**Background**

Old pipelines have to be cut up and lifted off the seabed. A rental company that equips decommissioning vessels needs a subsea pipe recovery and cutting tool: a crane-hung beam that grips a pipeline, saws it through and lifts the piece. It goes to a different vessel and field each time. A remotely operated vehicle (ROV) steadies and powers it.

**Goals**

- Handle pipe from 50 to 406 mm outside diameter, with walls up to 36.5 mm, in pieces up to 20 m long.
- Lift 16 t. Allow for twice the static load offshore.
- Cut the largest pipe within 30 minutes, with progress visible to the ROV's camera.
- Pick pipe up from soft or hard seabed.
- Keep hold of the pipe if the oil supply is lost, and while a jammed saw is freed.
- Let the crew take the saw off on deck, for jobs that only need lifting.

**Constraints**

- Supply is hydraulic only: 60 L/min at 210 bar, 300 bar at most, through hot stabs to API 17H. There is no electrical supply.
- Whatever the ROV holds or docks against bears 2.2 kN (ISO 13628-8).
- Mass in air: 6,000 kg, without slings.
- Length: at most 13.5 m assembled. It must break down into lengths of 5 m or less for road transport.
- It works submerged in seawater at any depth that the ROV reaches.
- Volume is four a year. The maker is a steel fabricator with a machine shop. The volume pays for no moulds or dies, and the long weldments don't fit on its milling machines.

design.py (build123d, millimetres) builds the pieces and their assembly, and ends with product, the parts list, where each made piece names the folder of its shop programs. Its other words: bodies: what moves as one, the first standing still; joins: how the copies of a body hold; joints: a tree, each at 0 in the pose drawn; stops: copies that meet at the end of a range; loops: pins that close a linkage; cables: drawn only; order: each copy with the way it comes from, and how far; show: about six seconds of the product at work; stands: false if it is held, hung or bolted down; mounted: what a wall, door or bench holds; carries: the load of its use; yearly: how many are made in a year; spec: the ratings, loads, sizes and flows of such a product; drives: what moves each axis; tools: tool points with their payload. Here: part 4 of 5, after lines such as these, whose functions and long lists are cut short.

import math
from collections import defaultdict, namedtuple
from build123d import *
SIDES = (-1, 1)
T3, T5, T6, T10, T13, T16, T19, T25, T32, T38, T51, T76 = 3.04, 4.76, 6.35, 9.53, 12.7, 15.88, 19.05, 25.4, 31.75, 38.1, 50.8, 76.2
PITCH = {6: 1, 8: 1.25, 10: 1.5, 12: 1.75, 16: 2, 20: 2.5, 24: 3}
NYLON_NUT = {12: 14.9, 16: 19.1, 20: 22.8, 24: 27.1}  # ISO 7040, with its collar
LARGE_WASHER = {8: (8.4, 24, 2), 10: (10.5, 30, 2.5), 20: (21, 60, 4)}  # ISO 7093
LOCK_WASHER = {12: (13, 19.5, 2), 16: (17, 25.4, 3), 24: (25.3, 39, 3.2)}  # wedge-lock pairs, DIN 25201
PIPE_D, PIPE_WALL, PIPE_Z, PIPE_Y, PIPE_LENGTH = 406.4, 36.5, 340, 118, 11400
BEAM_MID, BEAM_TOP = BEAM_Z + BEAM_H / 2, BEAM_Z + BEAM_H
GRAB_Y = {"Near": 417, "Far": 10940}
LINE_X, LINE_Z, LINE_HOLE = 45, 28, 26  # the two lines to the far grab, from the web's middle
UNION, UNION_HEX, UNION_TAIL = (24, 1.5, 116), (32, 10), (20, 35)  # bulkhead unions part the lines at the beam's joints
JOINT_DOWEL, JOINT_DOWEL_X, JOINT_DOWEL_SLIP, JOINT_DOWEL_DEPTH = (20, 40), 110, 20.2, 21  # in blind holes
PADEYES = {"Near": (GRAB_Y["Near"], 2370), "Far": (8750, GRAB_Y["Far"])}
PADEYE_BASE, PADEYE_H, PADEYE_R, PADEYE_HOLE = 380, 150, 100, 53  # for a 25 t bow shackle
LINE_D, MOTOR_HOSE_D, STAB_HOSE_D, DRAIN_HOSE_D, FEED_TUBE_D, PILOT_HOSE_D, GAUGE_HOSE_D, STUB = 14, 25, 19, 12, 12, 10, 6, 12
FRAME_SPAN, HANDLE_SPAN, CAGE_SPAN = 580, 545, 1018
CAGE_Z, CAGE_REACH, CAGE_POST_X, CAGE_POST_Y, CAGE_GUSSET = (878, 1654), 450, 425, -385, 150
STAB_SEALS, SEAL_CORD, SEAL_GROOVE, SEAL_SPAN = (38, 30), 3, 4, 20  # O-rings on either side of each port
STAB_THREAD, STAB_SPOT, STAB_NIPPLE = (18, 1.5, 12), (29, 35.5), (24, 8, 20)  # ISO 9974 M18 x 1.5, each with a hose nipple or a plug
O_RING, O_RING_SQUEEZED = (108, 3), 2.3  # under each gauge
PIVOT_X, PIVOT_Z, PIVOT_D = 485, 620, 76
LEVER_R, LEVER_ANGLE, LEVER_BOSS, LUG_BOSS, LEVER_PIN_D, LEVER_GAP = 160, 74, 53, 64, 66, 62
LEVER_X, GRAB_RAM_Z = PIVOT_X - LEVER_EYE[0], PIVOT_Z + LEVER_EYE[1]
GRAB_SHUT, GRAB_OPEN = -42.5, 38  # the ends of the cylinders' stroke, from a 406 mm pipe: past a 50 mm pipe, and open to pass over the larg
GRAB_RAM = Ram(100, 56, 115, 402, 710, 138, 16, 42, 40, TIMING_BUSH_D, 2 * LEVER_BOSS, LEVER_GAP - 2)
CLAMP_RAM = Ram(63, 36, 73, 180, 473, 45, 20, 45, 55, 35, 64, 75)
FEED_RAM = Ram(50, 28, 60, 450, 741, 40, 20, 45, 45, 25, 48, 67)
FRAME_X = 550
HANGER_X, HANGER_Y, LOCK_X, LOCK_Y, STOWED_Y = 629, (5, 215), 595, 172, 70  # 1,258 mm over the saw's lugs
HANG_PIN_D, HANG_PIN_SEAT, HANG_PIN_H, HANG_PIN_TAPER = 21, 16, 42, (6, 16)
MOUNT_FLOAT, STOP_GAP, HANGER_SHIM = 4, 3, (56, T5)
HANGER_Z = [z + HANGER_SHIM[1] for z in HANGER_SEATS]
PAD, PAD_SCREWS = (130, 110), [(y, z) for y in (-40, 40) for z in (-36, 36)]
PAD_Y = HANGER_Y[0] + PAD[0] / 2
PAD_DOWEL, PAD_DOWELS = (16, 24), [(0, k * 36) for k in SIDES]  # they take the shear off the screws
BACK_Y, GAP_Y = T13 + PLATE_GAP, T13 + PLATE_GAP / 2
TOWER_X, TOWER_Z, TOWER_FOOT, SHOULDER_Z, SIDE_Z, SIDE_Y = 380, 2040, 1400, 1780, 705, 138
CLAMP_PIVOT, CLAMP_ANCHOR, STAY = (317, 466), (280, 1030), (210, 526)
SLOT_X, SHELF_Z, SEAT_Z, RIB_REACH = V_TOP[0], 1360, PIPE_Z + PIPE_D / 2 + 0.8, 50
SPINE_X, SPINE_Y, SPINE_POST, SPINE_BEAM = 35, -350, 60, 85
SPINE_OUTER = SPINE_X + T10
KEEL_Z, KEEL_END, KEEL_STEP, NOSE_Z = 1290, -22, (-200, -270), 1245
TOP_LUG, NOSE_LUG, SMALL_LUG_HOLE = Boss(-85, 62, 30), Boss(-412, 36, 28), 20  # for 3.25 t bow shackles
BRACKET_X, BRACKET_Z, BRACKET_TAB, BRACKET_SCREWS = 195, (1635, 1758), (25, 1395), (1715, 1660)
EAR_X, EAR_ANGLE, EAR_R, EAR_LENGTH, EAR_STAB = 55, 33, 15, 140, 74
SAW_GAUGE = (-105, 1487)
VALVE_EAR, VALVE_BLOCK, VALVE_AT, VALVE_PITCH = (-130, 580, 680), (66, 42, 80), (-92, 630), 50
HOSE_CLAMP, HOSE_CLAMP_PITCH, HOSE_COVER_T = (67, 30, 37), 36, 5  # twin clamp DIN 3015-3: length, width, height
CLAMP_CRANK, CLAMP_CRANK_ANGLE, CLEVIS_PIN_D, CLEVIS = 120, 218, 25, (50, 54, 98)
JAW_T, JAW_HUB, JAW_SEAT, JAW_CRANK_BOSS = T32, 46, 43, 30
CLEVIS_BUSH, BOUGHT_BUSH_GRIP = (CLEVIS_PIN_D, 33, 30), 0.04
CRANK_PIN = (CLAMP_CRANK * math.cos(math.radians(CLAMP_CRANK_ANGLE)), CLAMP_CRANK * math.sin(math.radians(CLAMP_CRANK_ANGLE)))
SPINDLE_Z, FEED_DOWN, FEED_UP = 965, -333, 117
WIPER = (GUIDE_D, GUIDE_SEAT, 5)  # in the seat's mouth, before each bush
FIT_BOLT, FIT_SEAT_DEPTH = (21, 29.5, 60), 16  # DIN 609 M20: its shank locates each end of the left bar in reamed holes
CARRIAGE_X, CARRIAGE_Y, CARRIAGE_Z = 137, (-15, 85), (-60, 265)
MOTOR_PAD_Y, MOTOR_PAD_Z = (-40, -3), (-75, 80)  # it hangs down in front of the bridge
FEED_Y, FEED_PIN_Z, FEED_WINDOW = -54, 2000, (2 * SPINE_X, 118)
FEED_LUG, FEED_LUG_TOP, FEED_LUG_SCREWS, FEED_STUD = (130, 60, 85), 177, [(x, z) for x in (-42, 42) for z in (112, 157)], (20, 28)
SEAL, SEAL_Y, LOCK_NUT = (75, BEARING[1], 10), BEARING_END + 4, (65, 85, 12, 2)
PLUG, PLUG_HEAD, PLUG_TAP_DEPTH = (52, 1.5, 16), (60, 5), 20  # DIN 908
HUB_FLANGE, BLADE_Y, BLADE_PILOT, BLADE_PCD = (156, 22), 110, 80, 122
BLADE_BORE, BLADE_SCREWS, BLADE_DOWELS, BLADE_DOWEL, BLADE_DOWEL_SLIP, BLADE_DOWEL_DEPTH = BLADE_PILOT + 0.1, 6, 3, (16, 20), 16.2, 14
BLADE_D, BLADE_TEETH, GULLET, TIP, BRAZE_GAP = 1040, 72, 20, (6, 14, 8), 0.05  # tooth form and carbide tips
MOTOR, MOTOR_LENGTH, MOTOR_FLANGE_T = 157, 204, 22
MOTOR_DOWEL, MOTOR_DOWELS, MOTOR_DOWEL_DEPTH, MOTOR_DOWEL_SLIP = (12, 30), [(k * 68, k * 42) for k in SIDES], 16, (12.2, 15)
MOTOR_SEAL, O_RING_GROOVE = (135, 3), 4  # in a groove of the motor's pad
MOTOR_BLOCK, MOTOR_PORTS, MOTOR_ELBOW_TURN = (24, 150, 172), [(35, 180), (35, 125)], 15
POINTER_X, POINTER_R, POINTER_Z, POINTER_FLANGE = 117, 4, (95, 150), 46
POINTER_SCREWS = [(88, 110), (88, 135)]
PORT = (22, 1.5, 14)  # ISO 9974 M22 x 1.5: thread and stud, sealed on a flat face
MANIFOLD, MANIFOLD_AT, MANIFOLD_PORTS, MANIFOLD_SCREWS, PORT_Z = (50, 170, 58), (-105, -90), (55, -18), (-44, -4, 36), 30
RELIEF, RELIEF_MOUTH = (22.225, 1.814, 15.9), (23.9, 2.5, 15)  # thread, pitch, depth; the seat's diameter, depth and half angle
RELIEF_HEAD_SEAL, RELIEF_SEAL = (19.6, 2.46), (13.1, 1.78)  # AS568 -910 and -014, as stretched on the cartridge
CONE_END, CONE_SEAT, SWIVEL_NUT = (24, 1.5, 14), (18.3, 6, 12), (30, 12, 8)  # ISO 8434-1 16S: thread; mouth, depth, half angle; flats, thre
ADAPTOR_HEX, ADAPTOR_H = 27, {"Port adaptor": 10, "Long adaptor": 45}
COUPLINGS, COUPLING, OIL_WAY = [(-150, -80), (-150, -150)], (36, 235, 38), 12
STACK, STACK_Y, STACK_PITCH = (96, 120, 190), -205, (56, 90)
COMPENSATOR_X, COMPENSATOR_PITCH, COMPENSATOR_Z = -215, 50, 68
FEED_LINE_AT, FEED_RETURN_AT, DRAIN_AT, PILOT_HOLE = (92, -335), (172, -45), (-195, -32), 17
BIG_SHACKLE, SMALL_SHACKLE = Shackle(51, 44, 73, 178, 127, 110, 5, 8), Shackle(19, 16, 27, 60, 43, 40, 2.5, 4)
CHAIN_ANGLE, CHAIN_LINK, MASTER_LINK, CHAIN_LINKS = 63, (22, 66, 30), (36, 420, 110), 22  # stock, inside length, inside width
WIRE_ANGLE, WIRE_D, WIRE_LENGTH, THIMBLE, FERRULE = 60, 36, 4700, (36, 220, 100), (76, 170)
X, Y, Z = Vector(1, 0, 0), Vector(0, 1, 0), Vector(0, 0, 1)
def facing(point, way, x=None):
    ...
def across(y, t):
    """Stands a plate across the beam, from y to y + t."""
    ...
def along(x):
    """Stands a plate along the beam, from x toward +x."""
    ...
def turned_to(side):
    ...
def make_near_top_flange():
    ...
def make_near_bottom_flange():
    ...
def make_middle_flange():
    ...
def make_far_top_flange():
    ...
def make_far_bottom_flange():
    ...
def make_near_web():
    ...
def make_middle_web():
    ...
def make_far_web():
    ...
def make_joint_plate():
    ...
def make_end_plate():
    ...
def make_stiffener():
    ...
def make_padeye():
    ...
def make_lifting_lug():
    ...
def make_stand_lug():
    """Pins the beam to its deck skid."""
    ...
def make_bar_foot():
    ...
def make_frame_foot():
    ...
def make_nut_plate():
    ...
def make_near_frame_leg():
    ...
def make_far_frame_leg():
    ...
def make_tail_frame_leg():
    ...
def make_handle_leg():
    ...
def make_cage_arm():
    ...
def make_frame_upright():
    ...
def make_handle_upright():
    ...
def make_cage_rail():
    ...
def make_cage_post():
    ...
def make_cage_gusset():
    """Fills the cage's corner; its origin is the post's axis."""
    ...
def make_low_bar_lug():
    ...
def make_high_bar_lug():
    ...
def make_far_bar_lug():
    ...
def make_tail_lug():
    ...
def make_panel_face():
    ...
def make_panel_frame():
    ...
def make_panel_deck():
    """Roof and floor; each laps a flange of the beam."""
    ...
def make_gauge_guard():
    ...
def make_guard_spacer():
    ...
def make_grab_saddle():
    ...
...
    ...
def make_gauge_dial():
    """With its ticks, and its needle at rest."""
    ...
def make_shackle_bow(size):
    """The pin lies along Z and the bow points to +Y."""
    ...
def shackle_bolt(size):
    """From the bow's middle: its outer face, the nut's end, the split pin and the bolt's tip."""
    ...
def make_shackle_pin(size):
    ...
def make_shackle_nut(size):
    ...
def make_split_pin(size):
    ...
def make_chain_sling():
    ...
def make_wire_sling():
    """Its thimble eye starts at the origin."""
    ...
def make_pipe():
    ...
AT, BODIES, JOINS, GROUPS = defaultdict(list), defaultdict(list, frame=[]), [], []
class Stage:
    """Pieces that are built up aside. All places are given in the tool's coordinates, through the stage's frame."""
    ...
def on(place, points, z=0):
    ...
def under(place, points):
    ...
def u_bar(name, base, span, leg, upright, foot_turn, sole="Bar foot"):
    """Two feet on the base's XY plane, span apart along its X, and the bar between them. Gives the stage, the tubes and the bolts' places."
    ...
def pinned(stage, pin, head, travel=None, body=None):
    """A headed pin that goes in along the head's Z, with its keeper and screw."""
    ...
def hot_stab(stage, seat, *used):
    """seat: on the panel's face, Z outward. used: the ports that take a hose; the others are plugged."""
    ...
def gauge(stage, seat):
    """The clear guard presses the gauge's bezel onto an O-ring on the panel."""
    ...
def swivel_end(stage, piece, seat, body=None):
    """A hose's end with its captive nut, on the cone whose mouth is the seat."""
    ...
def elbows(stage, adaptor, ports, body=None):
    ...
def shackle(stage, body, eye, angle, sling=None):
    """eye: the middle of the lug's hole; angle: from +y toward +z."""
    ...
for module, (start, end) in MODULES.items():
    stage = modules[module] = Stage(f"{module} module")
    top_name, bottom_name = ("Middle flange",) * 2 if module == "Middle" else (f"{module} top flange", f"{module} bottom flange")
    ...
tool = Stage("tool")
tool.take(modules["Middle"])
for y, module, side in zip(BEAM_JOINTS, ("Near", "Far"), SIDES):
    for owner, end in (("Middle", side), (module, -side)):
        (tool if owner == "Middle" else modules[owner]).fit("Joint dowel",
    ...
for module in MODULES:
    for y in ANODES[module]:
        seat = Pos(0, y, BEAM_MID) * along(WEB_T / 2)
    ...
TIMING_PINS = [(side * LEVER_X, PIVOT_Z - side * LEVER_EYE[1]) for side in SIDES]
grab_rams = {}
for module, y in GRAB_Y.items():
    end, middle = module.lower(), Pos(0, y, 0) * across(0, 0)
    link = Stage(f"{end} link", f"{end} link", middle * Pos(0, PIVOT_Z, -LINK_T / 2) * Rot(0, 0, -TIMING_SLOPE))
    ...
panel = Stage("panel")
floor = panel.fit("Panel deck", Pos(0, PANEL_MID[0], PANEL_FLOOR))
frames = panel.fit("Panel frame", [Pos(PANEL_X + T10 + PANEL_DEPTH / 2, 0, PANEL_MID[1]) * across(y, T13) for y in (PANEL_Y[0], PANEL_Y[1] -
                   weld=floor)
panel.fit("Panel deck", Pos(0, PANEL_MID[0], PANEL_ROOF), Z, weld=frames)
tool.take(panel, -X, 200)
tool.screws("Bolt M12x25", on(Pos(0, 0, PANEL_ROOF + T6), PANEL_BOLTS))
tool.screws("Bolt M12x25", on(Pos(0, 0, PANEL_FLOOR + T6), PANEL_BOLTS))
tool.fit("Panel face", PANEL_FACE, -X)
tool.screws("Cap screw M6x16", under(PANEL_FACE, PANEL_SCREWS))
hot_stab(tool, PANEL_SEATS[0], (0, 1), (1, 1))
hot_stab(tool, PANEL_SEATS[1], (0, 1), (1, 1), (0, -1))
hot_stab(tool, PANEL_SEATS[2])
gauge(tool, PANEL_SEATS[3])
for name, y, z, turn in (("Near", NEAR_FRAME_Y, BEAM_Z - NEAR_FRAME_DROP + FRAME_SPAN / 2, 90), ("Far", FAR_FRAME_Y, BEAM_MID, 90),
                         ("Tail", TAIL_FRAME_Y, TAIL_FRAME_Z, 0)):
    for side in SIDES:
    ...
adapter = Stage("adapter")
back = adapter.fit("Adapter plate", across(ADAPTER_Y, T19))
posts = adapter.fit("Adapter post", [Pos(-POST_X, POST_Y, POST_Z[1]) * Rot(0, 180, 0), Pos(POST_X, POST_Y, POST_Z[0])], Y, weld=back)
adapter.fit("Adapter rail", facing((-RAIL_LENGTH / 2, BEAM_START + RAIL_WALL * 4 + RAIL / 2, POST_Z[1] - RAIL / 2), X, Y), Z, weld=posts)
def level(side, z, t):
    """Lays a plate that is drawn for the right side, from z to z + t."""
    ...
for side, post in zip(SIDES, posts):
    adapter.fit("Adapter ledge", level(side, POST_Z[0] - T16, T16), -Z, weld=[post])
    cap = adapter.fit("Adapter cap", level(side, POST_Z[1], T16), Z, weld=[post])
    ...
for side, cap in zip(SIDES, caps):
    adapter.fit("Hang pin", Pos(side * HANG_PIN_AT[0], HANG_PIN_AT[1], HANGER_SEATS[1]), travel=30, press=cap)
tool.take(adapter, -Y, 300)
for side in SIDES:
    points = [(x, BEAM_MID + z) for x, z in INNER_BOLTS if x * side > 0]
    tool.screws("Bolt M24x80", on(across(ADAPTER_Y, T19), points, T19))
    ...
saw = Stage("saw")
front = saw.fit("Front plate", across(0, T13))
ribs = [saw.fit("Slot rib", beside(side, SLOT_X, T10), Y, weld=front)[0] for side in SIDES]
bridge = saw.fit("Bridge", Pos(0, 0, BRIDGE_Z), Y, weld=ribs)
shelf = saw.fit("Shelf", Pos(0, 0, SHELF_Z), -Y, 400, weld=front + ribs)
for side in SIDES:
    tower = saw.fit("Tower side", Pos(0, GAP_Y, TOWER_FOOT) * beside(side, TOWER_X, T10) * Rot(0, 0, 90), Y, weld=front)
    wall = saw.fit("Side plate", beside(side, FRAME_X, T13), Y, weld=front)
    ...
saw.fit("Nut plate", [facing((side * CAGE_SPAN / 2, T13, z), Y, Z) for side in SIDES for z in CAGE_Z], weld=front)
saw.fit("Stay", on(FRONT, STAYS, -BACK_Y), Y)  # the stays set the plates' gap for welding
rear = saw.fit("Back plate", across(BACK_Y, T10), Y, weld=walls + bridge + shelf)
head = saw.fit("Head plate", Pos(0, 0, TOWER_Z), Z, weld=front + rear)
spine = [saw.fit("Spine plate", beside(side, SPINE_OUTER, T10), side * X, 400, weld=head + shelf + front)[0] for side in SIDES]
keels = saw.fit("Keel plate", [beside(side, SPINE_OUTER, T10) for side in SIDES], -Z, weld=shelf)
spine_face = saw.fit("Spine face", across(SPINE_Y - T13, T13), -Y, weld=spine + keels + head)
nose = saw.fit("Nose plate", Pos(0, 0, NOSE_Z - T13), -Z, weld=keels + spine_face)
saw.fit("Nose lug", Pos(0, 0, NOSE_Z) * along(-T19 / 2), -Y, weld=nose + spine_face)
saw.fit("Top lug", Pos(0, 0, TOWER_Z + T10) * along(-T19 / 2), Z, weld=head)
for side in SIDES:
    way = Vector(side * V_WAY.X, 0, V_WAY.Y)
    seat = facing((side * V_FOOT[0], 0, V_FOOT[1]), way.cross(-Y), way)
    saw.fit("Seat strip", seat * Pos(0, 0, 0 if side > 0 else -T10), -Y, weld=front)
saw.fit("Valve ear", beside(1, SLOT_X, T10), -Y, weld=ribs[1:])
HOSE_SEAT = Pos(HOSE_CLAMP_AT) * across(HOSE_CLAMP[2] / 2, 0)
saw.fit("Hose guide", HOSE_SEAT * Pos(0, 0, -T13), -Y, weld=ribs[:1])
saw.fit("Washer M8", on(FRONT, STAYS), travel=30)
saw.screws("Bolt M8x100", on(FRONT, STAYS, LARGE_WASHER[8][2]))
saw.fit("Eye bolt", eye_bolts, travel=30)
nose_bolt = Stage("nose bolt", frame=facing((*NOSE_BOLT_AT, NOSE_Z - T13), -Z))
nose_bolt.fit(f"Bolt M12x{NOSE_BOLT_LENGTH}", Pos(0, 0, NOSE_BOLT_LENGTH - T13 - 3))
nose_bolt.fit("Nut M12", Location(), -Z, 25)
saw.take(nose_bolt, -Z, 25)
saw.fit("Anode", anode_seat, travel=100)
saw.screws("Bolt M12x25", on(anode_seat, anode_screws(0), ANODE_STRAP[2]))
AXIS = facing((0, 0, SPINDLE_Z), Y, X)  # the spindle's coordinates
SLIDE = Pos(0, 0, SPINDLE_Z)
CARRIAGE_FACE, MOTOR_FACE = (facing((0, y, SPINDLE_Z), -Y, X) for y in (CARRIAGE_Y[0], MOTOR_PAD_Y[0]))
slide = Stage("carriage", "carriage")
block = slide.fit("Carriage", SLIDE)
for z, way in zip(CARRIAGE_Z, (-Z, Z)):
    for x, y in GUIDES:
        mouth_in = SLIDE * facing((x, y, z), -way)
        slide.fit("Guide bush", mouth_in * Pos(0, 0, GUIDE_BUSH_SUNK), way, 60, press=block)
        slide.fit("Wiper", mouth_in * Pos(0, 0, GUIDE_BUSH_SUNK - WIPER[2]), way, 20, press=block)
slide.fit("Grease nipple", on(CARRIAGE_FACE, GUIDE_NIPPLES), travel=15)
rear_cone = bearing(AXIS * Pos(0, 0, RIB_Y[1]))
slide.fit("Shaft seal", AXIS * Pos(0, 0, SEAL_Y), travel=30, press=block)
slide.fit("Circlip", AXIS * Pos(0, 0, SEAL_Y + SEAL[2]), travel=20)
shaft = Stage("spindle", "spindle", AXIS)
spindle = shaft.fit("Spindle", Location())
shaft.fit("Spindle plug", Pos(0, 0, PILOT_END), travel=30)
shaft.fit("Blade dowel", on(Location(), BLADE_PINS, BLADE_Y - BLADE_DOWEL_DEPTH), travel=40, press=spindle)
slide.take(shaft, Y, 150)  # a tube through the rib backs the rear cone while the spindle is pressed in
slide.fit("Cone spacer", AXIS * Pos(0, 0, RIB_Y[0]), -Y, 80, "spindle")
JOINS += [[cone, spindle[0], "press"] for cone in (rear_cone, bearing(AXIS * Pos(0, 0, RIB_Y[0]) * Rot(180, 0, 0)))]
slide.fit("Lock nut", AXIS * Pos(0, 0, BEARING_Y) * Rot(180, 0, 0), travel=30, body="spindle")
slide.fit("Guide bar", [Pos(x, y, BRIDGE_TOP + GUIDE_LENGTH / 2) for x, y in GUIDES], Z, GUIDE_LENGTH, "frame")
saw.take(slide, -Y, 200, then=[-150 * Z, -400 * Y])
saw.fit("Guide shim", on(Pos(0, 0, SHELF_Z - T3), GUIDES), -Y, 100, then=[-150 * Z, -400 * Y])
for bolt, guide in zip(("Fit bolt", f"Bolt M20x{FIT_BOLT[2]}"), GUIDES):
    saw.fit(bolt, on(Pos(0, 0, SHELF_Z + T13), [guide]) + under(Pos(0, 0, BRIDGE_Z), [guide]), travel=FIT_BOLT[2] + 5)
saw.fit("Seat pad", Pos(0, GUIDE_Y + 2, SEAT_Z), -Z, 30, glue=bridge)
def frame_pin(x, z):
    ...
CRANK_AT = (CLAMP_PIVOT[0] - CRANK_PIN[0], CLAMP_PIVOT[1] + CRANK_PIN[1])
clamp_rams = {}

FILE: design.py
for side, hand in zip(SIDES, ("left", "right")):
    plane = Pos(0, GAP_Y, 0) * turned_to(-side) * across(0, 0)
    jaw = Stage(f"{hand} clamp jaw", f"{hand} clamp jaw", plane * Pos(-CLAMP_PIVOT[0], CLAMP_PIVOT[1]))
    blade = jaw.fit("Clamp jaw", Pos(0, 0, -JAW_T / 2))
    for k in SIDES:
        jaw.fit("Jaw bush", facing((0, 0, k * JAW_T / 2), -k * Z), k * Z, 30, press=blade)
    jaw.fit("Clevis bush", Pos(*CRANK_PIN, -CLEVIS_BUSH[2] / 2), travel=30, press=blade)
    reach = Vector(-CRANK_AT[0], CRANK_AT[1]) - Vector(-CLAMP_ANCHOR[0], CLAMP_ANCHOR[1])
    barrel = plane * Pos(-CLAMP_ANCHOR[0], CLAMP_ANCHOR[1]) * Rot(0, 0, math.degrees(math.atan2(reach.Y, reach.X)))
    clamp_rams[hand] = barrel, saw.unit([("Clamp barrel", barrel, f"{hand} clamp barrel"),
                                         ("Clamp rod", barrel * Pos(reach.length, 0, 0), f"{hand} clamp rod")], Plane(barrel).x_dir, 750)
    frame_pin(side * CLAMP_ANCHOR[0], CLAMP_ANCHOR[1])
    saw.take(jaw, -Z, 250)
    frame_pin(side * CLAMP_PIVOT[0], CLAMP_PIVOT[1])
    pinned(saw, "Clevis pin", barrel * Pos(reach.length, 0, -CLEVIS[1] / 2), body=f"{hand} clamp rod")

# The feed cylinder, the motor and the blade
FEED_BARREL = facing((0, FEED_Y, FEED_PIN_Z), X, -Z)
FEED_LENGTH = FEED_PIN_Z - SPINDLE_Z - FEED_LUG_TOP
feed = Stage("feed cylinder")
feed_ram = feed.unit([("Feed barrel", FEED_BARREL, "frame"), ("Feed rod", FEED_BARREL * Pos(FEED_LENGTH, 0, 0), "carriage")], -Z, 0)
feed.fit("Feed lug", SLIDE, -Z, FEED_STUD[1] + 5, "carriage")
saw.take(feed, -Y, CARRIAGE_Y[0] - MOTOR_PAD_Y[0] + 3, then=[-1600 * Z])
pinned(saw, "Feed pin", facing((-SPINE_OUTER, FEED_Y, FEED_PIN_Z), X))
saw.locked("Cap screw", 12, 80, on(CARRIAGE_FACE, FEED_LUG_SCREWS, FEED_LUG[1]), "carriage")
saw.fit("Pointer", Pos(0, CARRIAGE_Y[0], SPINDLE_Z) * along(POINTER_X), -Y, 150, "carriage")
saw.screws("Cap screw M8x16", on(CARRIAGE_FACE, POINTER_SCREWS, T3), "carriage")
saw.fit("Motor dowel", on(MOTOR_FACE, MOTOR_DOWELS, -MOTOR_DOWEL_DEPTH), travel=40, body="carriage", press=block)
saw.fit("Motor seal", MOTOR_FACE * Pos(0, 0, -O_RING_SQUEEZED / 2), travel=30, body="carriage")
motor = saw.unit([("Motor", MOTOR_FACE, "carriage"), ("Motor shaft", AXIS, "spindle")], -Y, 120)

saw.locked("Cap screw", 12, 45, on(MOTOR_FACE, MOTOR_SCREWS, MOTOR_FLANGE_T), "carriage")
HOSE_DROP = (-Z).rotate(Axis.X, -MOTOR_ELBOW_TURN)
MOTOR_ELBOWS = elbows(saw, "Long adaptor", [facing(Plane(MOTOR_FACE).from_local_coords((MOTOR_SIDE, y, z)), -X, HOSE_DROP) for y, z in MOTOR_PORTS],
                      "carriage")
BLADE_PLACE = AXIS * Pos(0, 0, BLADE_Y)
saw.unit([("Blade", BLADE_PLACE, "spindle"),
          *(("Carbide tip", BLADE_PLACE * Rot(0, 0, 360 * k / BLADE_TEETH) * Pos(TIP_SEAT, 0, 0), "spindle") for k in range(BLADE_TEETH))], Y, 100)
saw.fit("Blade cap", AXIS * Pos(0, 0, BLADE_Y + T6), travel=40, body="spindle")
saw.locked("Bolt", 12, 35, on(AXIS, BLADE_BOLTS, BLADE_Y + T6 + T10), "spindle")

# The saw's hydraulics, cage and hangers
SHELF_TOP = SHELF_Z + T13
saw.fit("Line grommet", [*on(Pos(0, 0, SHELF_Z), (FEED_RETURN_AT, DRAIN_AT)), Pos(*FEED_LINE_AT, NOSE_Z - T13)], travel=25, singly=True)
saw.fit("Compensator", Pos(COMPENSATOR_X, GAP_Y, SHELF_TOP), Z, 100)
saw.screws("Bolt M8x25", under(Pos(0, 0, SHELF_Z), COMPENSATOR_SCREWS), then=[-60 * Z, -100 * X, -500 * Y])
saw.fit("Valve stack", Pos(0, STACK_Y, SHELF_TOP), X, 200)
saw.screws("Cap screw M8x75", on(Pos(0, 0, SHELF_TOP + STACK[2] / 3), STACK_SCREWS), singly=True)
FLOW_VALVE = Pos(SLOT_X - T10, *VALVE_AT)
saw.fit("Flow valve", FLOW_VALVE, -Y, 100)
saw.screws("Cap screw M8x20", on(along(SLOT_X), VALVE_SCREWS))
MANIFOLD_PLACE = Pos(*MANIFOLD_AT, TOWER_Z - MANIFOLD[2])
ported = Stage("manifold")
ported.fit("Manifold", MANIFOLD_PLACE)
HEAD_ELBOWS = elbows(ported, "Port adaptor", [MANIFOLD_PLACE * facing((-MANIFOLD[0] / 2, y, PORT_Z), -X, -Z) for y in MANIFOLD_PORTS])
MANIFOLD_INLETS = [MANIFOLD_PLACE * facing((0, y, 0), -Z) for y in MANIFOLD_PORTS]
RELIEF_INLET = MANIFOLD_PLACE * facing((0, RELIEF_INLET_Y, 0), -Z)
ported.fit("Port nipple", [*MANIFOLD_INLETS, RELIEF_INLET], travel=20)
RELIEF_PLACE = MANIFOLD_PLACE * facing((0, -MANIFOLD[1] / 2, PORT_Z), -Y)
ported.unit([("Relief valve", RELIEF_PLACE), ("Relief seal", RELIEF_PLACE * Pos(0, 0, RELIEF_SEAL_Z)),
             ("Relief head seal", RELIEF_PLACE * Pos(0, 0, -RELIEF_HEAD_SEAL[1] / 2))], -Y, RELIEF_LENGTH + 10)
saw.take(ported, -X, 200)
saw.screws("Cap screw M8x20", on(Pos(0, 0, TOWER_Z + T10), MANIFOLD_BOLTS))
saw.fit("Coupling", on(Pos(0, 0, SHELF_TOP), COUPLINGS), travel=COUPLING[2] + 5)
saw.fit("Union nut", under(Pos(0, 0, SHELF_Z), COUPLINGS), travel=COUPLING[2])
HOSE_ENDS = [swivel_end(saw, "Hose end", seat) for seat in under(Pos(0, 0, SHELF_TOP - COUPLING[2]), COUPLINGS)]
saw.fit("Hose clamp", [HOSE_SEAT, HOSE_SEAT * Pos(0, 0, HOSE_CLAMP[2]) * Rot(180, 0, 0)], -Y, 60, singly=True)
saw.fit("Clamp cover", HOSE_SEAT * Pos(0, 0, HOSE_CLAMP[2]), travel=30)
saw.screws("Bolt M8x55", HOSE_SEAT * Pos(0, 0, HOSE_CLAMP[2] + HOSE_COVER_T))
BRACKET = across(SPINE_Y - T13 - T10, T10)
saw.fit("Stab bracket", BRACKET, travel=200)
saw.fit("Washer M10", on(BRACKET, [(0, z) for z in BRACKET_SCREWS], T10), travel=30)
saw.screws("Bolt M10x25", on(BRACKET, [(0, z) for z in BRACKET_SCREWS], T10 + LARGE_WASHER[10][2]))
SAW_SEATS = on(BRACKET * Location(EAR_PLANE), [(side * EAR_MID, EAR_STAB) for side in SIDES], T10)
hot_stab(saw, SAW_SEATS[0], (0, 1), (0, -1), (1, 1), (THIRD_PORT, 1))
hot_stab(saw, SAW_SEATS[1], (0, -1), (1, -1), (THIRD_PORT, 1))
SAW_GAUGE_SEAT = BRACKET * Pos(*SAW_GAUGE, T10)
gauge(saw, SAW_GAUGE_SEAT)
shackle(saw, "top shackle", (0, TOP_LUG.x, TOWER_Z + T10 + TOP_LUG.y), 90)
shackle(saw, "nose shackle", (0, NOSE_LUG.x, NOSE_Z + NOSE_LUG.y), 180)

cage, cage_bolts = Stage("cage"), []
for k, z in enumerate(CAGE_Z):
    rail, tubes, bolts = u_bar(f"{'upper' if k else 'lower'} rail", facing((0, 0, z), -Y, X), CAGE_SPAN, "Cage arm", "Cage rail", 90)
    gussets = [rail.fit("Cage gusset", level(side, z - T6 / 2, T6) * Pos(CAGE_POST_X, CAGE_POST_Y, 0), Y, weld=[tubes[0], arm])[0]
               for side, arm in zip(SIDES, tubes[1:])]
    cage.take(rail, Z, 100)
    cage_bolts += bolts
    if k:
        JOINS += [[post, gusset, "weld"] for post, gusset in zip(cage_posts, gussets)]
    else:
        cage_posts = [cage.fit("Cage post", Pos(side * CAGE_POST_X, CAGE_POST_Y, z + T6 / 2), weld=[gusset])[0]
                      for side, gusset in zip(SIDES, gussets)]
saw.take(cage, -Y, 600)
saw.locked("Bolt", 16, 45, cage_bolts)
for side in SIDES:
    for z in HANGER_Z:
        hanger = Stage(f"hanger {len(AT['Hanger pad']) + 1}")
        face = facing((side * FRAME_X, PAD_Y, z + T16 / 2), side * X, Y)
        pad = hanger.fit("Hanger pad", face)
        hanger.fit("Pilot lug" if (side, z) == (-1, HANGER_Z[1]) else "Hanger lug", level(side, z, T16), side * X, weld=pad)
        saw.take(hanger, side * X, 100)
        saw.fit("Pad dowel", on(face, PAD_DOWELS, T13 - PAD_DOWEL[1]), travel=40, press=pad)
        saw.screws("Bolt M10x25", on(face, PAD_SCREWS, T13))
    saw.bolted(20, 70, [Pos(side * LOCK_X, STOWED_Y, HANGER_Z[1] + T16)], T16)
LOCKS = [Pos(side * LOCK_X, LOCK_Y, z) for side in SIDES for z in HANGER_Z]
tool.fit("Hanger shim", [lock * Pos(0, 0, -HANGER_SHIM[1]) for lock in LOCKS], travel=30)
tool.take(saw, Z, HANG_PIN_H + 3, then=[-400 * Y])
tool.fit("Washer M20", [lock * Pos(0, 0, T16) for lock in LOCKS], travel=30)
tool.bolted(20, 70, [lock * Pos(0, 0, T16 + LARGE_WASHER[20][2]) for lock in LOCKS], 2 * T16 + HANGER_SHIM[1] + LARGE_WASHER[20][2])

# The slings, and the piece of pipe
shackle(tool, "near sling", (0, PADEYES["Near"][0], BEAM_TOP + PADEYE_H), CHAIN_ANGLE, "Chain sling")
shackle(tool, "far sling", (0, PADEYES["Far"][1], BEAM_TOP + PADEYE_H), 180 - WIRE_ANGLE, "Wire sling")
tool.fit("Pipe", facing((0, PIPE_Y, PIPE_Z), Y), Y, PIPE_LENGTH + 500, "pipe")  # in use the open grabs are lowered over it


def copies(name, piece):
    return [place * piece for place in AT[name]]


if __name__ == "__main__":
    assembly = Compound(children=[
        *copies("Near bottom flange", make_near_bottom_flange()),  # Near bottom flange
        *copies("Near web", make_near_web()),  # Near web
        *copies("Near top flange", make_near_top_flange()),  # Near top flange
        *copies("Stiffener", make_stiffener()),  # Stiffener
        *copies("End plate", make_end_plate()),  # End plate
        *copies("Joint plate", make_joint_plate()),  # Joint plate
        *copies("Padeye", make_padeye()),  # Padeye
        *copies("High bar lug", make_high_bar_lug()),  # High bar lug
        *copies("Low bar lug", make_low_bar_lug()),  # Low bar lug
        *copies("Middle flange", make_middle_flange()),  # Middle flange
        *copies("Middle web", make_middle_web()),  # Middle web
        *copies("Lifting lug", make_lifting_lug()),  # Lifting lug
        *copies("Far bottom flange", make_far_bottom_flange()),  # Far bottom flange
        *copies("Far web", make_far_web()),  # Far web
        *copies("Far top flange", make_far_top_flange()),  # Far top flange
        *copies("Far bar lug", make_far_bar_lug()),  # Far bar lug
        *copies("Stand lug", make_stand_lug()),  # Stand lug
        *copies("Tail lug", make_tail_lug()),  # Tail lug
        *copies("Joint dowel", make_dowel(*JOINT_DOWEL)),  # Joint dowel
        *copies("Union", make_union()),  # Union
        *copies("Union nut", make_union_nut()),  # Union nut
        *copies("Anode", make_anode()),  # Anode
        *copies("Beam grommet", make_grommet(LINE_D, LINE_HOLE, T19)),  # Beam grommet
        *copies("Line clamp", make_line_clamp()),  # Line clamp
        *copies("Timing link", make_timing_link()),  # Timing link
        *copies("Timing bush", make_timing_bush()),  # Timing bush
        *copies("Jaw hub", make_jaw_hub()),  # Jaw hub
        *copies("Timing lug", make_timing_lug()),  # Timing lug
        *copies("Tine", make_tine()),  # Tine
        *copies("Pivot bush", make_pivot_bush()),  # Pivot bush
        *copies("Grease nipple", make_nipple()),  # Grease nipple
        *copies("Timing pin", make_timing_pin()),  # Timing pin
        *copies("Timing keeper", make_timing_keeper()),  # Timing keeper
        *copies("Grab barrel", make_barrel(GRAB_RAM)),  # Grab barrel
        *copies("Grab rod", make_grab_rod()),  # Grab rod
        *copies("Eye bush", make_ring(LEVER_PIN_D + 0.05, GRAB_RAM.eye_bore + BOUGHT_BUSH_GRIP, GRAB_RAM.eye_w)),  # Eye bush
        *copies("Pin spacer", make_pin_spacer()),  # Pin spacer
        *copies("Lever pin", make_lever_pin()),  # Lever pin
        *copies("Lever keeper", make_lever_keeper()),  # Lever keeper
        *copies("Grab saddle", make_grab_saddle()),  # Grab saddle
        *copies("Grab cheek", make_grab_cheek()),  # Grab cheek
        *copies("Grab rib", make_grab_rib()),  # Grab rib
        *copies("Pivot pin", make_pivot_pin()),  # Pivot pin
        *copies("Pivot shim", make_pivot_shim()),  # Pivot shim
        *copies("Pivot keeper", make_pivot_keeper()),  # Pivot keeper
        *copies("Panel deck", make_panel_deck()),  # Panel deck
        *copies("Panel frame", make_panel_frame()),  # Panel frame
        *copies("Panel face", make_panel_face()),  # Panel face
        *copies("Receptacle", make_receptacle()),  # Receptacle
        *copies("Port plug", make_port_plug()),  # Port plug
        *copies("Port nipple", make_port_nipple()),  # Port nipple
        *copies("Stab", make_stab()),  # Stab
        *copies("Stab joint", make_stab_joint()),  # Stab joint
        *copies("Stab handle", make_stab_handle()),  # Stab handle
        *copies("Large stab seal", make_o_ring(STAB_SEALS[0], SEAL_CORD)),  # Large stab seal
        *copies("Small stab seal", make_o_ring(STAB_SEALS[1], SEAL_CORD)),  # Small stab seal
        *copies("O-ring", make_o_ring(*O_RING)),  # O-ring
        *copies("Gauge", make_gauge()),  # Gauge
        *copies("Gauge dial", make_gauge_dial()),  # Gauge dial
        *copies("Guard spacer", make_guard_spacer()),  # Guard spacer
        *copies("Gauge guard", make_gauge_guard()),  # Gauge guard
        *copies("Frame upright", make_frame_upright()),  # Frame upright
        *copies("Near frame leg", make_near_frame_leg()),  # Near frame leg
        *copies("Frame foot", make_frame_foot()),  # Frame foot
        *copies("Far frame leg", make_far_frame_leg()),  # Far frame leg
        *copies("Tail frame leg", make_tail_frame_leg()),  # Tail frame leg
        *copies("Adapter plate", make_adapter_plate()),  # Adapter plate
        *copies("Adapter post", make_adapter_post()),  # Adapter post
        *copies("Adapter rail", make_adapter_rail()),  # Adapter rail
        *copies("Adapter ledge", make_adapter_ledge()),  # Adapter ledge
        *copies("Adapter cap", make_adapter_cap()),  # Adapter cap
        *copies("Adapter gusset", make_adapter_gusset()),  # Adapter gusset
        *copies("Adapter stop", make_adapter_stop()),  # Adapter stop
        *copies("Hang pin", make_hang_pin()),  # Hang pin
        *copies("Handle upright", make_handle_upright()),  # Handle upright
        *copies("Handle leg", make_handle_leg()),  # Handle leg
        *copies("Bar foot", make_bar_foot()),  # Bar foot
        *copies("Front plate", make_front_plate()),  # Front plate
        *copies("Slot rib", make_slot_rib()),  # Slot rib
        *copies("Bridge", make_bridge()),  # Bridge
        *copies("Shelf", make_shelf()),  # Shelf
        *copies("Tower side", make_tower_side()),  # Tower side
        *copies("Side plate", make_side_plate()),  # Side plate
        *copies("Shoulder plate", make_shoulder_plate()),  # Shoulder plate
        *copies("Closing plate", make_closing_plate()),  # Closing plate
        *copies("Nut plate", make_nut_plate()),  # Nut plate
        *copies("Stay", make_stay()),  # Stay
        *copies("Back plate", make_back_plate()),  # Back plate
        *copies("Head plate", make_head_plate()),  # Head plate
        *copies("Spine plate", make_spine_plate()),  # Spine plate
        *copies("Keel plate", make_keel_plate()),  # Keel plate
        *copies("Spine face", make_spine_face()),  # Spine face
        *copies("Nose plate", make_nose_plate()),  # Nose plate
        *copies("Nose lug", make_nose_lug()),  # Nose lug
        *copies("Top lug", make_top_lug()),  # Top lug
        *copies("Seat strip", make_seat_strip()),  # Seat strip
        *copies("Valve ear", make_valve_ear()),  # Valve ear
        *copies("Hose guide", make_hose_guide()),  # Hose guide
        *copies("Eye bolt", make_eye_bolt()),  # Eye bolt
        *copies("Carriage", make_carriage()),  # Carriage
        *copies("Guide bush", make_guide_bush()),  # Guide bush
        *copies("Wiper", make_ring(*WIPER)),  # Wiper
        *copies("Shaft seal", make_ring(*SEAL)),  # Shaft seal
        *copies("Spindle", make_spindle()),  # Spindle
        *copies("Spindle plug", make_spindle_plug()),  # Spindle plug
        *copies("Blade dowel", make_dowel(*BLADE_DOWEL)),  # Blade dowel
        *copies("Bearing cone", make_bearing_cone()),  # Bearing cone
        *copies("Bearing cup", make_bearing_cup()),  # Bearing cup
        *copies("Cone spacer", make_cone_spacer()),  # Cone spacer
        *copies("Circlip", make_circlip()),  # Circlip
        *copies("Lock nut", make_lock_nut()),  # Lock nut
        *copies("Guide bar", make_guide_bar()),  # Guide bar
        *copies("Guide shim", make_guide_shim()),  # Guide shim
        *copies("Fit bolt", make_fit_bolt()),  # Fit bolt
        *copies("Seat pad", make_seat_pad()),  # Seat pad
        *copies("Clamp jaw", make_clamp_jaw()),  # Clamp jaw
        *copies("Jaw bush", make_jaw_bush()),  # Jaw bush
        *copies("Clevis bush", make_ring(CLEVIS_BUSH[0], CLEVIS_BUSH[1] + BOUGHT_BUSH_GRIP, CLEVIS_BUSH[2])),  # Clevis bush
        *copies("Clamp barrel", make_barrel(CLAMP_RAM, -1)),  # Clamp barrel
        *copies("Clamp rod", make_clamp_rod()),  # Clamp rod
        *copies("Frame pin", make_frame_pin()),  # Frame pin
        *copies("Pin keeper", make_pin_keeper()),  # Pin keeper
        *copies("Clevis pin", make_clevis_pin()),  # Clevis pin
        *copies("Feed barrel", make_barrel(FEED_RAM, -1)),  # Feed barrel
        *copies("Feed rod", make_feed_rod()),  # Feed rod
        *copies("Feed pin", make_feed_pin()),  # Feed pin
        *copies("Feed lug", make_feed_lug()),  # Feed lug
        *copies("Pointer", make_pointer()),  # Pointer
        *copies("Motor dowel", make_dowel(*MOTOR_DOWEL)),  # Motor dowel
        *copies("Motor seal", make_o_ring(*MOTOR_SEAL)),  # Motor seal
        *copies("Motor", make_motor()),  # Motor
        *copies("Motor shaft", make_motor_shaft()),  # Motor shaft
        *copies("Elbow", make_elbow()),  # Elbow
        *copies("Elbow nut", make_swivel_nut()),  # Elbow nut
        *copies("Port adaptor", make_adaptor("Port adaptor")),  # Port adaptor
        *copies("Long adaptor", make_adaptor("Long adaptor")),  # Long adaptor
        *copies("Blade", make_blade()),  # Blade
        *copies("Carbide tip", make_carbide_tip()),  # Carbide tip
        *copies("Blade cap", make_blade_cap()),  # Blade cap
        *copies("Hose clamp", make_hose_clamp()),  # Hose clamp
        *copies("Clamp cover", make_clamp_cover()),  # Clamp cover
        *copies("Line grommet", make_grommet(FEED_TUBE_D, PILOT_HOLE)),  # Line grommet
        *copies("Compensator", make_compensator()),  # Compensator
        *copies("Valve stack", make_valve_stack()),  # Valve stack
        *copies("Flow valve", make_flow_valve()),  # Flow valve
        *copies("Manifold", make_manifold()),  # Manifold
        *copies("Relief valve", make_relief()),  # Relief valve
        *copies("Relief seal", make_o_ring(*RELIEF_SEAL)),  # Relief seal
        *copies("Relief head seal", make_o_ring(*RELIEF_HEAD_SEAL)),  # Relief head seal
        *copies("Coupling", make_coupling()),  # Coupling
        *copies("Hose end", make_hose_end()),  # Hose end
        *copies("Hose end nut", make_swivel_nut()),  # Hose end nut
        *copies("Stab bracket", make_stab_bracket()),  # Stab bracket
        *copies("Small shackle", make_shackle_bow(SMALL_SHACKLE)),  # Small shackle
        *copies("Small shackle pin", make_shackle_pin(SMALL_SHACKLE)),  # Small shackle pin
        *copies("Small shackle nut", make_shackle_nut(SMALL_SHACKLE)),  # Small shackle nut
        *copies("Small split pin", make_split_pin(SMALL_SHACKLE)),  # Small split pin
        *copies("Cage rail", make_cage_rail()),  # Cage rail
        *copies("Cage arm", make_cage_arm()),  # Cage arm

        *copies("Cage gusset", make_cage_gusset()),  # Cage gusset
        *copies("Cage post", make_cage_post()),  # Cage post
        *copies("Hanger pad", make_hanger_pad()),  # Hanger pad
        *copies("Hanger lug", make_hanger_lug()),  # Hanger lug
        *copies("Pilot lug", make_pilot_lug()),  # Pilot lug
        *copies("Hanger shim", make_hanger_shim()),  # Hanger shim
        *copies("Pad dowel", make_dowel(*PAD_DOWEL)),  # Pad dowel
        *copies("Big shackle", make_shackle_bow(BIG_SHACKLE)),  # Big shackle
        *copies("Chain sling", make_chain_sling()),  # Chain sling
        *copies("Big shackle pin", make_shackle_pin(BIG_SHACKLE)),  # Big shackle pin
        *copies("Big shackle nut", make_shackle_nut(BIG_SHACKLE)),  # Big shackle nut
        *copies("Big split pin", make_split_pin(BIG_SHACKLE)),  # Big split pin
        *copies("Wire sling", make_wire_sling()),  # Wire sling
        *copies("Pipe", make_pipe()),  # Pipe
        *copies("Bolt M10x16", make_bolt(10, 16)),  # Bolt M10x16
        *copies("Bolt M10x25", make_bolt(10, 25)),  # Bolt M10x25
        *copies("Bolt M12x25", make_bolt(12, 25)),  # Bolt M12x25
        *copies("Bolt M12x35", make_bolt(12, 35)),  # Bolt M12x35
        *copies("Bolt M12x65", make_bolt(12, 65)),  # Bolt M12x65
        *copies("Bolt M16x30", make_bolt(16, 30)),  # Bolt M16x30
        *copies("Bolt M16x45", make_bolt(16, 45)),  # Bolt M16x45
        *copies("Bolt M16x70", make_bolt(16, 70)),  # Bolt M16x70
        *copies("Bolt M20x60", make_bolt(20, 60)),  # Bolt M20x60
        *copies("Bolt M20x70", make_bolt(20, 70)),  # Bolt M20x70
        *copies("Bolt M24x140", make_bolt(24, 140)),  # Bolt M24x140
        *copies("Bolt M24x55", make_bolt(24, 55)),  # Bolt M24x55
        *copies("Bolt M24x80", make_bolt(24, 80)),  # Bolt M24x80
        *copies("Bolt M8x100", make_bolt(8, 100)),  # Bolt M8x100
        *copies("Bolt M8x25", make_bolt(8, 25)),  # Bolt M8x25
        *copies("Bolt M8x35", make_bolt(8, 35)),  # Bolt M8x35
        *copies("Bolt M8x55", make_bolt(8, 55)),  # Bolt M8x55
        *copies("Cap screw M12x45", make_cap_screw(12, 45)),  # Cap screw M12x45
        *copies("Cap screw M12x80", make_cap_screw(12, 80)),  # Cap screw M12x80
        *copies("Cap screw M6x12", make_cap_screw(6, 12)),  # Cap screw M6x12
        *copies("Cap screw M6x16", make_cap_screw(6, 16)),  # Cap screw M6x16
        *copies("Cap screw M8x16", make_cap_screw(8, 16)),  # Cap screw M8x16
        *copies("Cap screw M8x20", make_cap_screw(8, 20)),  # Cap screw M8x20
        *copies("Cap screw M8x60", make_cap_screw(8, 60)),  # Cap screw M8x60
        *copies("Cap screw M8x75", make_cap_screw(8, 75)),  # Cap screw M8x75
        *copies("Lock washer M12", make_ring(*LOCK_WASHER[12])),  # Lock washer M12
        *copies("Lock washer M16", make_ring(*LOCK_WASHER[16])),  # Lock washer M16
        *copies("Lock washer M24", make_ring(*LOCK_WASHER[24])),  # Lock washer M24
        *copies("Nut M12", make_nut(12)),  # Nut M12
        *copies("Nut M16", make_nut(16)),  # Nut M16
        *copies("Nut M20", make_nut(20)),  # Nut M20
        *copies("Nut M24", make_nut(24)),  # Nut M24
        *copies("Washer M10", make_ring(*LARGE_WASHER[10])),  # Washer M10
        *copies("Washer M20", make_ring(*LARGE_WASHER[20])),  # Washer M20
        *copies("Washer M8", make_ring(*LARGE_WASHER[8])),  # Washer M8
    ])


def point(x, y, z):
    return [round(x, 2), round(y, 2), round(z, 2)]


def male(d, pitch, start, end):
    return {"male": True, "d": d, "pitch": pitch, "from": list(start), "to": list(end)}


def female(d, pitch, start, end):
    return {**male(d, pitch, start, end), "male": False}


def made(material, finish, *names):
    return {name: {"folder": name.lower().replace(" ", "_"), "material": material, "finish": finish} for name in names}


def bought(what, finish="stainless steel", material="stainless steel 316", **more):
    return {"bought": what, "finish": finish, "material": material, **more}


# Screws are A4-80. Those with neither a nylon nut nor a wedge-lock washer get threadlocker, as do the shaft nut and the feed rod's stud.
STANDARDS = {"Bolt": "ISO4017 ", "Cap screw": "ISO4762 ", "Nut": "nylon-insert nut ISO 7040 A4-80 ", "Washer": "large washer ISO 7093 A4 ",
             "Lock washer": "wedge-lock washer pair DIN 25201 A4 "}


def standard(name):
    kind, size = name.rsplit(" ", 1)
    d = int(size[1:].partition("x")[0])
    return bought(STANDARDS[kind] + size, **({"threads": [female(d, PITCH[d], (0, 0, 0), (0, 0, NYLON_NUT[d]))]} if kind == "Nut" else {}))


S355, STAINLESS, YELLOW, ORANGE, BLACK = "structural steel S355", "stainless steel 316", "#e2b81e paint", "#e0502c paint", "#15191c paint"
GRAB_CYLINDER = "subsea hydraulic cylinder 100/56 x 402, 300 bar, with load-holding valve and greased bronze eye bushes"
CLAMP_CYLINDER, FEED_CYLINDER = "subsea hydraulic cylinder 63/36 x 180, 300 bar", "subsea hydraulic cylinder 50/28 x 450, 300 bar"
ORBITAL_MOTOR = "hydraulic orbital motor 1000 cm3, 300 bar, flange SAE J744 127-4, splined shaft DIN 5480 W50 x 2 x 24, with port block"
TAPER_BEARING = "taper roller bearing 32013X"
SAW_BLADE = "carbide-tipped circular saw blade for steel, 1040 x 8 / 6.35 x 80, 72 teeth, tensioned and ground, run-out 0.25"
HOT_STAB, PRESSURE_GAUGE = "triple port blind hot stab API 17H, 345 bar", "subsea pressure gauge 100 mm, 400 bar"
HOSE_ELBOW, STRAIGHT_END = (f"crimped {kind} DKOS 16S, with swivel nut M24 x 1.5" for kind in ("90 degree hose elbow", "straight hose end"))
RELIEF_VALVE = "two-way cross-port relief cartridge for cavity C-10-2, 60 L/min, 350 bar, set at 210, with head and nose O-rings"
SWIVEL_THREAD = female(*CONE_END[:2], (0, 0, -SWIVEL_NUT[1]), (0, 0, SWIVEL_NUT[2] / 2))
PORT_STUD = male(*STAB_THREAD[:2], (0, 0, 0), (0, 0, -STAB_THREAD[2]))


def shackle_parts(name, size, tonnes):
    half, nut, _, tip = shackle_bolt(size)
    part = lambda what, finish="zinc steel", **more: bought(f"bolt-type bow shackle {tonnes} t, {what}", finish, "alloy steel 42CrMo4", **more)
    return {f"{name} shackle": part("bow", "#2e8b57 paint" if size is SMALL_SHACKLE else "zinc steel"),
            f"{name} shackle pin": part("bolt", threads=[male(size.pin, size.pitch, (0, 0, 2 * size.pitch - half), (0, 0, -tip))]),
            f"{name} shackle nut": part("nut", threads=[female(size.pin, size.pitch, (0, 0, -half), (0, 0, -nut))]),
            f"{name} split pin": bought(f"split pin ISO 1234 A4, {size.split} mm", set=True)}


PIECES = {
    **made(S355, YELLOW, "Near top flange", "Near bottom flange", "Middle flange", "Far top flange", "Far bottom flange", "Near web", "Middle web",
            "Far web", "Joint plate", "End plate", "Stiffener", "Padeye", "Lifting lug", "Stand lug", "Low bar lug", "High bar lug", "Far bar lug",
           "Tail lug", "Panel face", "Panel frame", "Panel deck", "Grab saddle",
           "Adapter plate", "Adapter post", "Adapter rail", "Adapter cap", "Adapter ledge", "Adapter gusset", "Adapter stop",
           "Front plate", "Back plate", "Side plate", "Nut plate", "Tower side", "Shoulder plate", "Closing plate", "Head plate", "Shelf", "Bridge",
           "Slot rib", "Seat strip", "Spine plate", "Keel plate", "Spine face", "Nose plate", "Top lug", "Nose lug", "Valve ear", "Hose guide",
           "Hanger pad", "Hanger lug", "Pilot lug", "Stab bracket", "Pin keeper"),
    **made(S355, ORANGE, "Bar foot", "Frame foot", "Near frame leg", "Far frame leg", "Tail frame leg", "Handle leg", "Cage arm", "Frame upright",
           "Handle upright", "Cage rail", "Cage post", "Cage gusset"),
    **made(S355, BLACK, "Grab rib", "Jaw hub", "Pin spacer", "Pivot keeper", "Lever keeper", "Timing keeper"),
    # These stay under yield with one jaw stopped at the highest pressure
    **made("wear steel 450 HB", BLACK, "Grab cheek", "Tine", "Timing lug", "Timing link", "Clamp jaw"),
    # Heat-treated bar, nickel plated
    **made("alloy steel 42CrMo4", "nickel steel", "Pivot pin", "Lever pin", "Timing pin", "Feed pin", "Clevis pin", "Frame pin", "Spindle"),
    **made(STAINLESS, "stainless steel", "Stay", "Guide bar", "Guide shim", "Blade cap", "Pointer", "Manifold", "Guard spacer", "Feed lug",
           "Pivot shim", "Hang pin", "Hanger shim"),
    **made("steel C45", "steel", "Cone spacer"),
    **made("phosphor bronze", "bronze", "Pivot bush", "Timing bush", "Jaw bush", "Guide bush"),
    **made(S355, "#2c3a40 paint", "Carriage"),
    **made("rubber NBR", "black rubber", "Seat pad"),
    **made("acrylic", "clear", "Gauge guard"),
    "Grab barrel": bought(GRAB_CYLINDER, BLACK, S355, grams=21000),
    "Grab rod": bought(GRAB_CYLINDER, grams=13500),
    "Eye bush": bought(GRAB_CYLINDER, "bronze", "phosphor bronze", grams=450),
    "Clevis bush": bought("graphite-plugged bronze bush {} x {} x {}".format(*CLEVIS_BUSH), "bronze", "phosphor bronze"),
    "Clamp barrel": bought(CLAMP_CYLINDER, YELLOW, S355, grams=6000),
    "Clamp rod": bought(CLAMP_CYLINDER, "blackened steel", grams=4500),
    "Feed barrel": bought(FEED_CYLINDER, grams=5500),
    "Feed rod": bought(FEED_CYLINDER, grams=3800, threads=[male(FEED_STUD[0], PITCH[20], (0, 0, 0), (FEED_STUD[1], 0, 0))]),
    "Motor": bought(ORBITAL_MOTOR, YELLOW, "cast iron", grams=29000,
                    threads=[female(*PORT[:2], (MOTOR_SIDE, y, z), (MOTOR_SIDE + PORT_TAP, y, z)) for y, z in MOTOR_PORTS]),
    "Motor shaft": bought(ORBITAL_MOTOR, "steel", "alloy steel 42CrMo4", grams=1300),
    "O-ring": {"bought": "ORING {}x{}".format(*O_RING), "material": "rubber NBR"},
    "Motor seal": {"bought": "ORING {}x{}".format(*MOTOR_SEAL), "material": "rubber NBR"},
    "Bearing cone": bought(TAPER_BEARING, "steel", "bearing steel 100Cr6", grams=430),
    "Bearing cup": bought(TAPER_BEARING, "steel", "bearing steel 100Cr6", grams=200),
    "Shaft seal": bought("double lip shaft seal 75 x 100 x 10, 10 bar", "black rubber", "rubber FKM", grams=80),
    "Circlip": bought("single-turn flat-wire retaining ring for a 100 mm bore, 4 x 0.76", material="stainless spring steel 301", flexible=True),
    "Wiper": bought("rod wiper 60 x 70 x 5, press-in", "black rubber", "rubber NBR", grams=12),
    "Fit bolt": bought("fit bolt DIN 609 M20x60 A4", threads=[male(20, PITCH[20], (0, 0, -FIT_BOLT[1]), (0, 0, -FIT_BOLT[2]))]),
    "Lock nut": bought("shaft nut KM13, M65 x 2", "steel", "steel C45", threads=[female(LOCK_NUT[0], LOCK_NUT[3], (0, 0, 0), (0, 0, LOCK_NUT[2]))]),
    "Spindle plug": bought("screw plug DIN 908 M52 x 1.5, with captive seal", threads=[male(*PLUG[:2], (0, 0, 0), (0, 0, -PLUG[2]))]),
    "Port plug": bought("port plug M18 x 1.5, with captive seal", threads=[PORT_STUD]),
    "Port nipple": bought("hose nipple M18 x 1.5, with captive seal", threads=[PORT_STUD]),
    "Union": bought("bulkhead hose union M24 x 1.5, 350 bar", threads=[male(*UNION[:2], (0, 0, 0), (0, 0, -UNION[2]))]),
    "Union nut": bought("bulkhead nut M24 x 1.5", threads=[female(*UNION[:2], (0, 0, 0), (0, 0, UNION_HEX[1]))]),
    "Blade": bought(SAW_BLADE, "#27444b steel", "tool steel O1"),
    "Carbide tip": bought(SAW_BLADE, "dark grey steel", "tungsten carbide", grams=10),
    **{name: bought(f"straight stud adaptor M22 x 1.5 to 16S, {adaptor_length(name)} long, with captive seal",
                    threads=[male(*PORT[:2], (0, 0, 0), (0, 0, -PORT[2])), male(*CONE_END[:2], (0, 0, high), (0, 0, adaptor_length(name)))])
       for name, high in ADAPTOR_H.items()},
    "Elbow": bought(HOSE_ELBOW, grams=280),
    "Elbow nut": bought(HOSE_ELBOW, threads=[SWIVEL_THREAD]),
    "Hose end": bought(STRAIGHT_END, grams=190),
    "Hose end nut": bought(STRAIGHT_END, threads=[SWIVEL_THREAD]),
    "Hose clamp": bought("twin clamp half DIN 3015-3, 25 mm", "#7d8a8c plastic", "PP"),
    "Clamp cover": bought("cover plate DIN 3015-3, for 25 mm"),
    "Relief valve": bought(RELIEF_VALVE, threads=[male(*RELIEF[:2], *((0, 0, -z) for z in RELIEF_THREAD))]),
    "Relief head seal": bought(RELIEF_VALVE, "black rubber", "rubber FKM", grams=0.6),
    "Relief seal": bought(RELIEF_VALVE, "black rubber", "rubber FKM", grams=0.2),
    "Coupling": bought("bulkhead quick coupling 16S, 350 bar", threads=[male(*CONE_END[:2], (0, 0, 0), (0, 0, -COUPLING[2]))], grams=1200),
    "Valve stack": bought("hydraulic valve stack, 300 bar: sequence, reducing and counterbalance valves, and two load-holding valves that relieve "
                          "at 300 bar", grams=9500),
    "Flow valve": bought("pressure-compensated flow control valve with bypass check and ROV ring, 300 bar", grams=1900,
                         threads=[female(8, PITCH[8], (0, 0, z - VALVE_AT[1]), (-16, 0, z - VALVE_AT[1])) for _, z in VALVE_SCREWS]),
    "Compensator": bought("oil compensator 0.3 L, 0.7 bar, with 1 bar drain check and 5 bar relief", YELLOW, "aluminium 6061-T6", grams=1800,
                          threads=[female(8, PITCH[8], (x - COMPENSATOR_X, 0, 0), (x - COMPENSATOR_X, 0, 16)) for x, _ in COMPENSATOR_SCREWS]),
    "Receptacle": bought("triple port receptacle API 17H, 345 bar", "#d8d8d2 stainless steel", grams=5000,
                         threads=[female(*STAB_THREAD[:2], p.position, (p * Pos(0, 0, -STAB_THREAD[2] - 2.5)).position)
                                  for p in RECEPTACLE_PORTS.values()]),
    "Stab": bought(HOT_STAB, "#e09a40 paint", grams=3000),
    "Stab joint": bought(HOT_STAB, "black rubber", "rubber NBR", grams=250),
    "Stab handle": bought(HOT_STAB, "#d2452c paint", grams=650),
    "Large stab seal": bought(HOT_STAB, "black rubber", "rubber FKM", grams=2),
    "Small stab seal": bought(HOT_STAB, "black rubber", "rubber FKM", grams=1),
    "Gauge": bought(PRESSURE_GAUGE, grams=900),
    "Gauge dial": bought(PRESSURE_GAUGE, "#10282e plastic", "PC", grams=40),
    "Anode": bought("aluminium anode 3 kg on a strap", "aluminium", "aluminium A356"),
    "Line clamp": bought("twin hose clamp DIN 3015, 14 mm, with cover plate", "#7d8a8c plastic", "PP"),
    "Line grommet": bought(f"grommet {FEED_TUBE_D} x {PILOT_HOLE}", "black rubber", "rubber NBR"),
    "Beam grommet": bought(f"grommet {LINE_D} x {LINE_HOLE}", "black rubber", "rubber NBR"),
    "Grease nipple": bought("grease nipple DIN 71412 M8", threads=[male(8, PITCH[8], (0, 0, 0), (0, 0, -6))]),
    "Eye bolt": bought("eye bolt DIN 580 M8", threads=[male(8, PITCH[8], (0, 0, 0), (0, 0, -13))]),
    "Joint dowel": bought("ISO2338 {}x{}".format(*JOINT_DOWEL)),
    "Blade dowel": bought("ISO2338 {}x{}".format(*BLADE_DOWEL)),
    "Motor dowel": bought("ISO2338 {}x{}".format(*MOTOR_DOWEL)),
    "Pad dowel": bought("ISO2338 {}x{}".format(*PAD_DOWEL)),
    **shackle_parts("Small", SMALL_SHACKLE, 3.25),
    **shackle_parts("Big", BIG_SHACKLE, 25),
    "Chain sling": bought("offshore chain sling 22 mm, grade 8 tempered to under 350 HV, WLL 15 t, with master link", "zinc steel",
                          "alloy steel 42CrMo4"),
    "Wire sling": bought("wire rope sling 36 mm with thimble eye", "zinc steel", "steel C45", grams=28000),
    "Pipe": bought("line pipe 16 inch, schedule 140", "#2b2724 paint", S355, prop=True),
    **{name: standard(name) for name in AT if name.rsplit(" M", 1)[0] in STANDARDS},
}

JOINTS, LOOPS, DRIVES = [], [], []


def hinge(name, base, moves, at, axis, limits=None, **more):
    JOINTS.append({"name": name, "type": "hinge", "on": base, "moves": moves, "at": point(*at), "axis": list(axis),
                   **({"range": limits} if limits else {}), **more})


def stroke(name, base, moves, at, axis, limits):
    JOINTS.append({"name": name, "type": "slide", "on": base, "moves": moves, "at": point(*at), "axis": list(axis),
                   "range": [round(v, 1) for v in limits]})


def force(ram, bar):
    return math.pi / 4 * ram.bore**2 * bar / 10


# Each "brake" is a load-holding valve that locks the oil in its cylinder
PAYLOAD, STALL_TORQUE, WORKING_BAR, HIGHEST_BAR, FEED_BAR = 16000, 3300, 210, 300, 50  # a reducing valve holds the feed to 10 kN
for module, y in GRAB_Y.items():
    end = module.lower()
    hinge(f"{end} grab", "frame", f"{end} left jaw", (-PIVOT_X, y, PIVOT_Z), Y, [GRAB_SHUT, GRAB_OPEN])
    # The next three follow the grab; their ranges are their swings, rounded outward
    hinge(f"{end} right pivot", "frame", f"{end} right jaw", (PIVOT_X, y, PIVOT_Z), -Y, [GRAB_SHUT, GRAB_OPEN + 1])
    hinge(f"{end} link pin", f"{end} left jaw", f"{end} link", (TIMING_PINS[0][0], y, TIMING_PINS[0][1]), Y, [-43, 38])
    hinge(f"{end} barrel pin", f"{end} left jaw", f"{end} barrels", (-LEVER_X, y, GRAB_RAM_Z), Y, [-38, 43])
    stroke(f"{end} grab stroke", f"{end} barrels", f"{end} rods", (0, y, GRAB_RAM_Z), X,
           [GRAB_RAM.shortest + k * GRAB_RAM.stroke - 2 * LEVER_X for k in (0, 1)])
    LOOPS += [{"between": [f"{end} link", f"{end} right jaw"], "at": point(TIMING_PINS[1][0], y, TIMING_PINS[1][1]), "axis": list(Y)},
              {"between": [f"{end} rods", f"{end} right jaw"], "at": point(LEVER_X, y, GRAB_RAM_Z), "axis": list(Y)}]
    # The cylinders work on both jaws. Their arm is shortest wide open; on the largest pipe the rated load takes 111 bar.
    arm = 2 * LEVER_R * math.sin(math.radians(LEVER_ANGLE - GRAB_OPEN)) / 1000
    # Two like cylinders drive each grab, and move as one body; "by" names one and the ratings are of both
    DRIVES.append({"joint": f"{end} grab", "by": grab_rams[module], "rated": round(2 * force(GRAB_RAM, WORKING_BAR) * arm),
                   "peak": round(2 * force(GRAB_RAM, HIGHEST_BAR) * arm), "speed": 6, "brake": True})
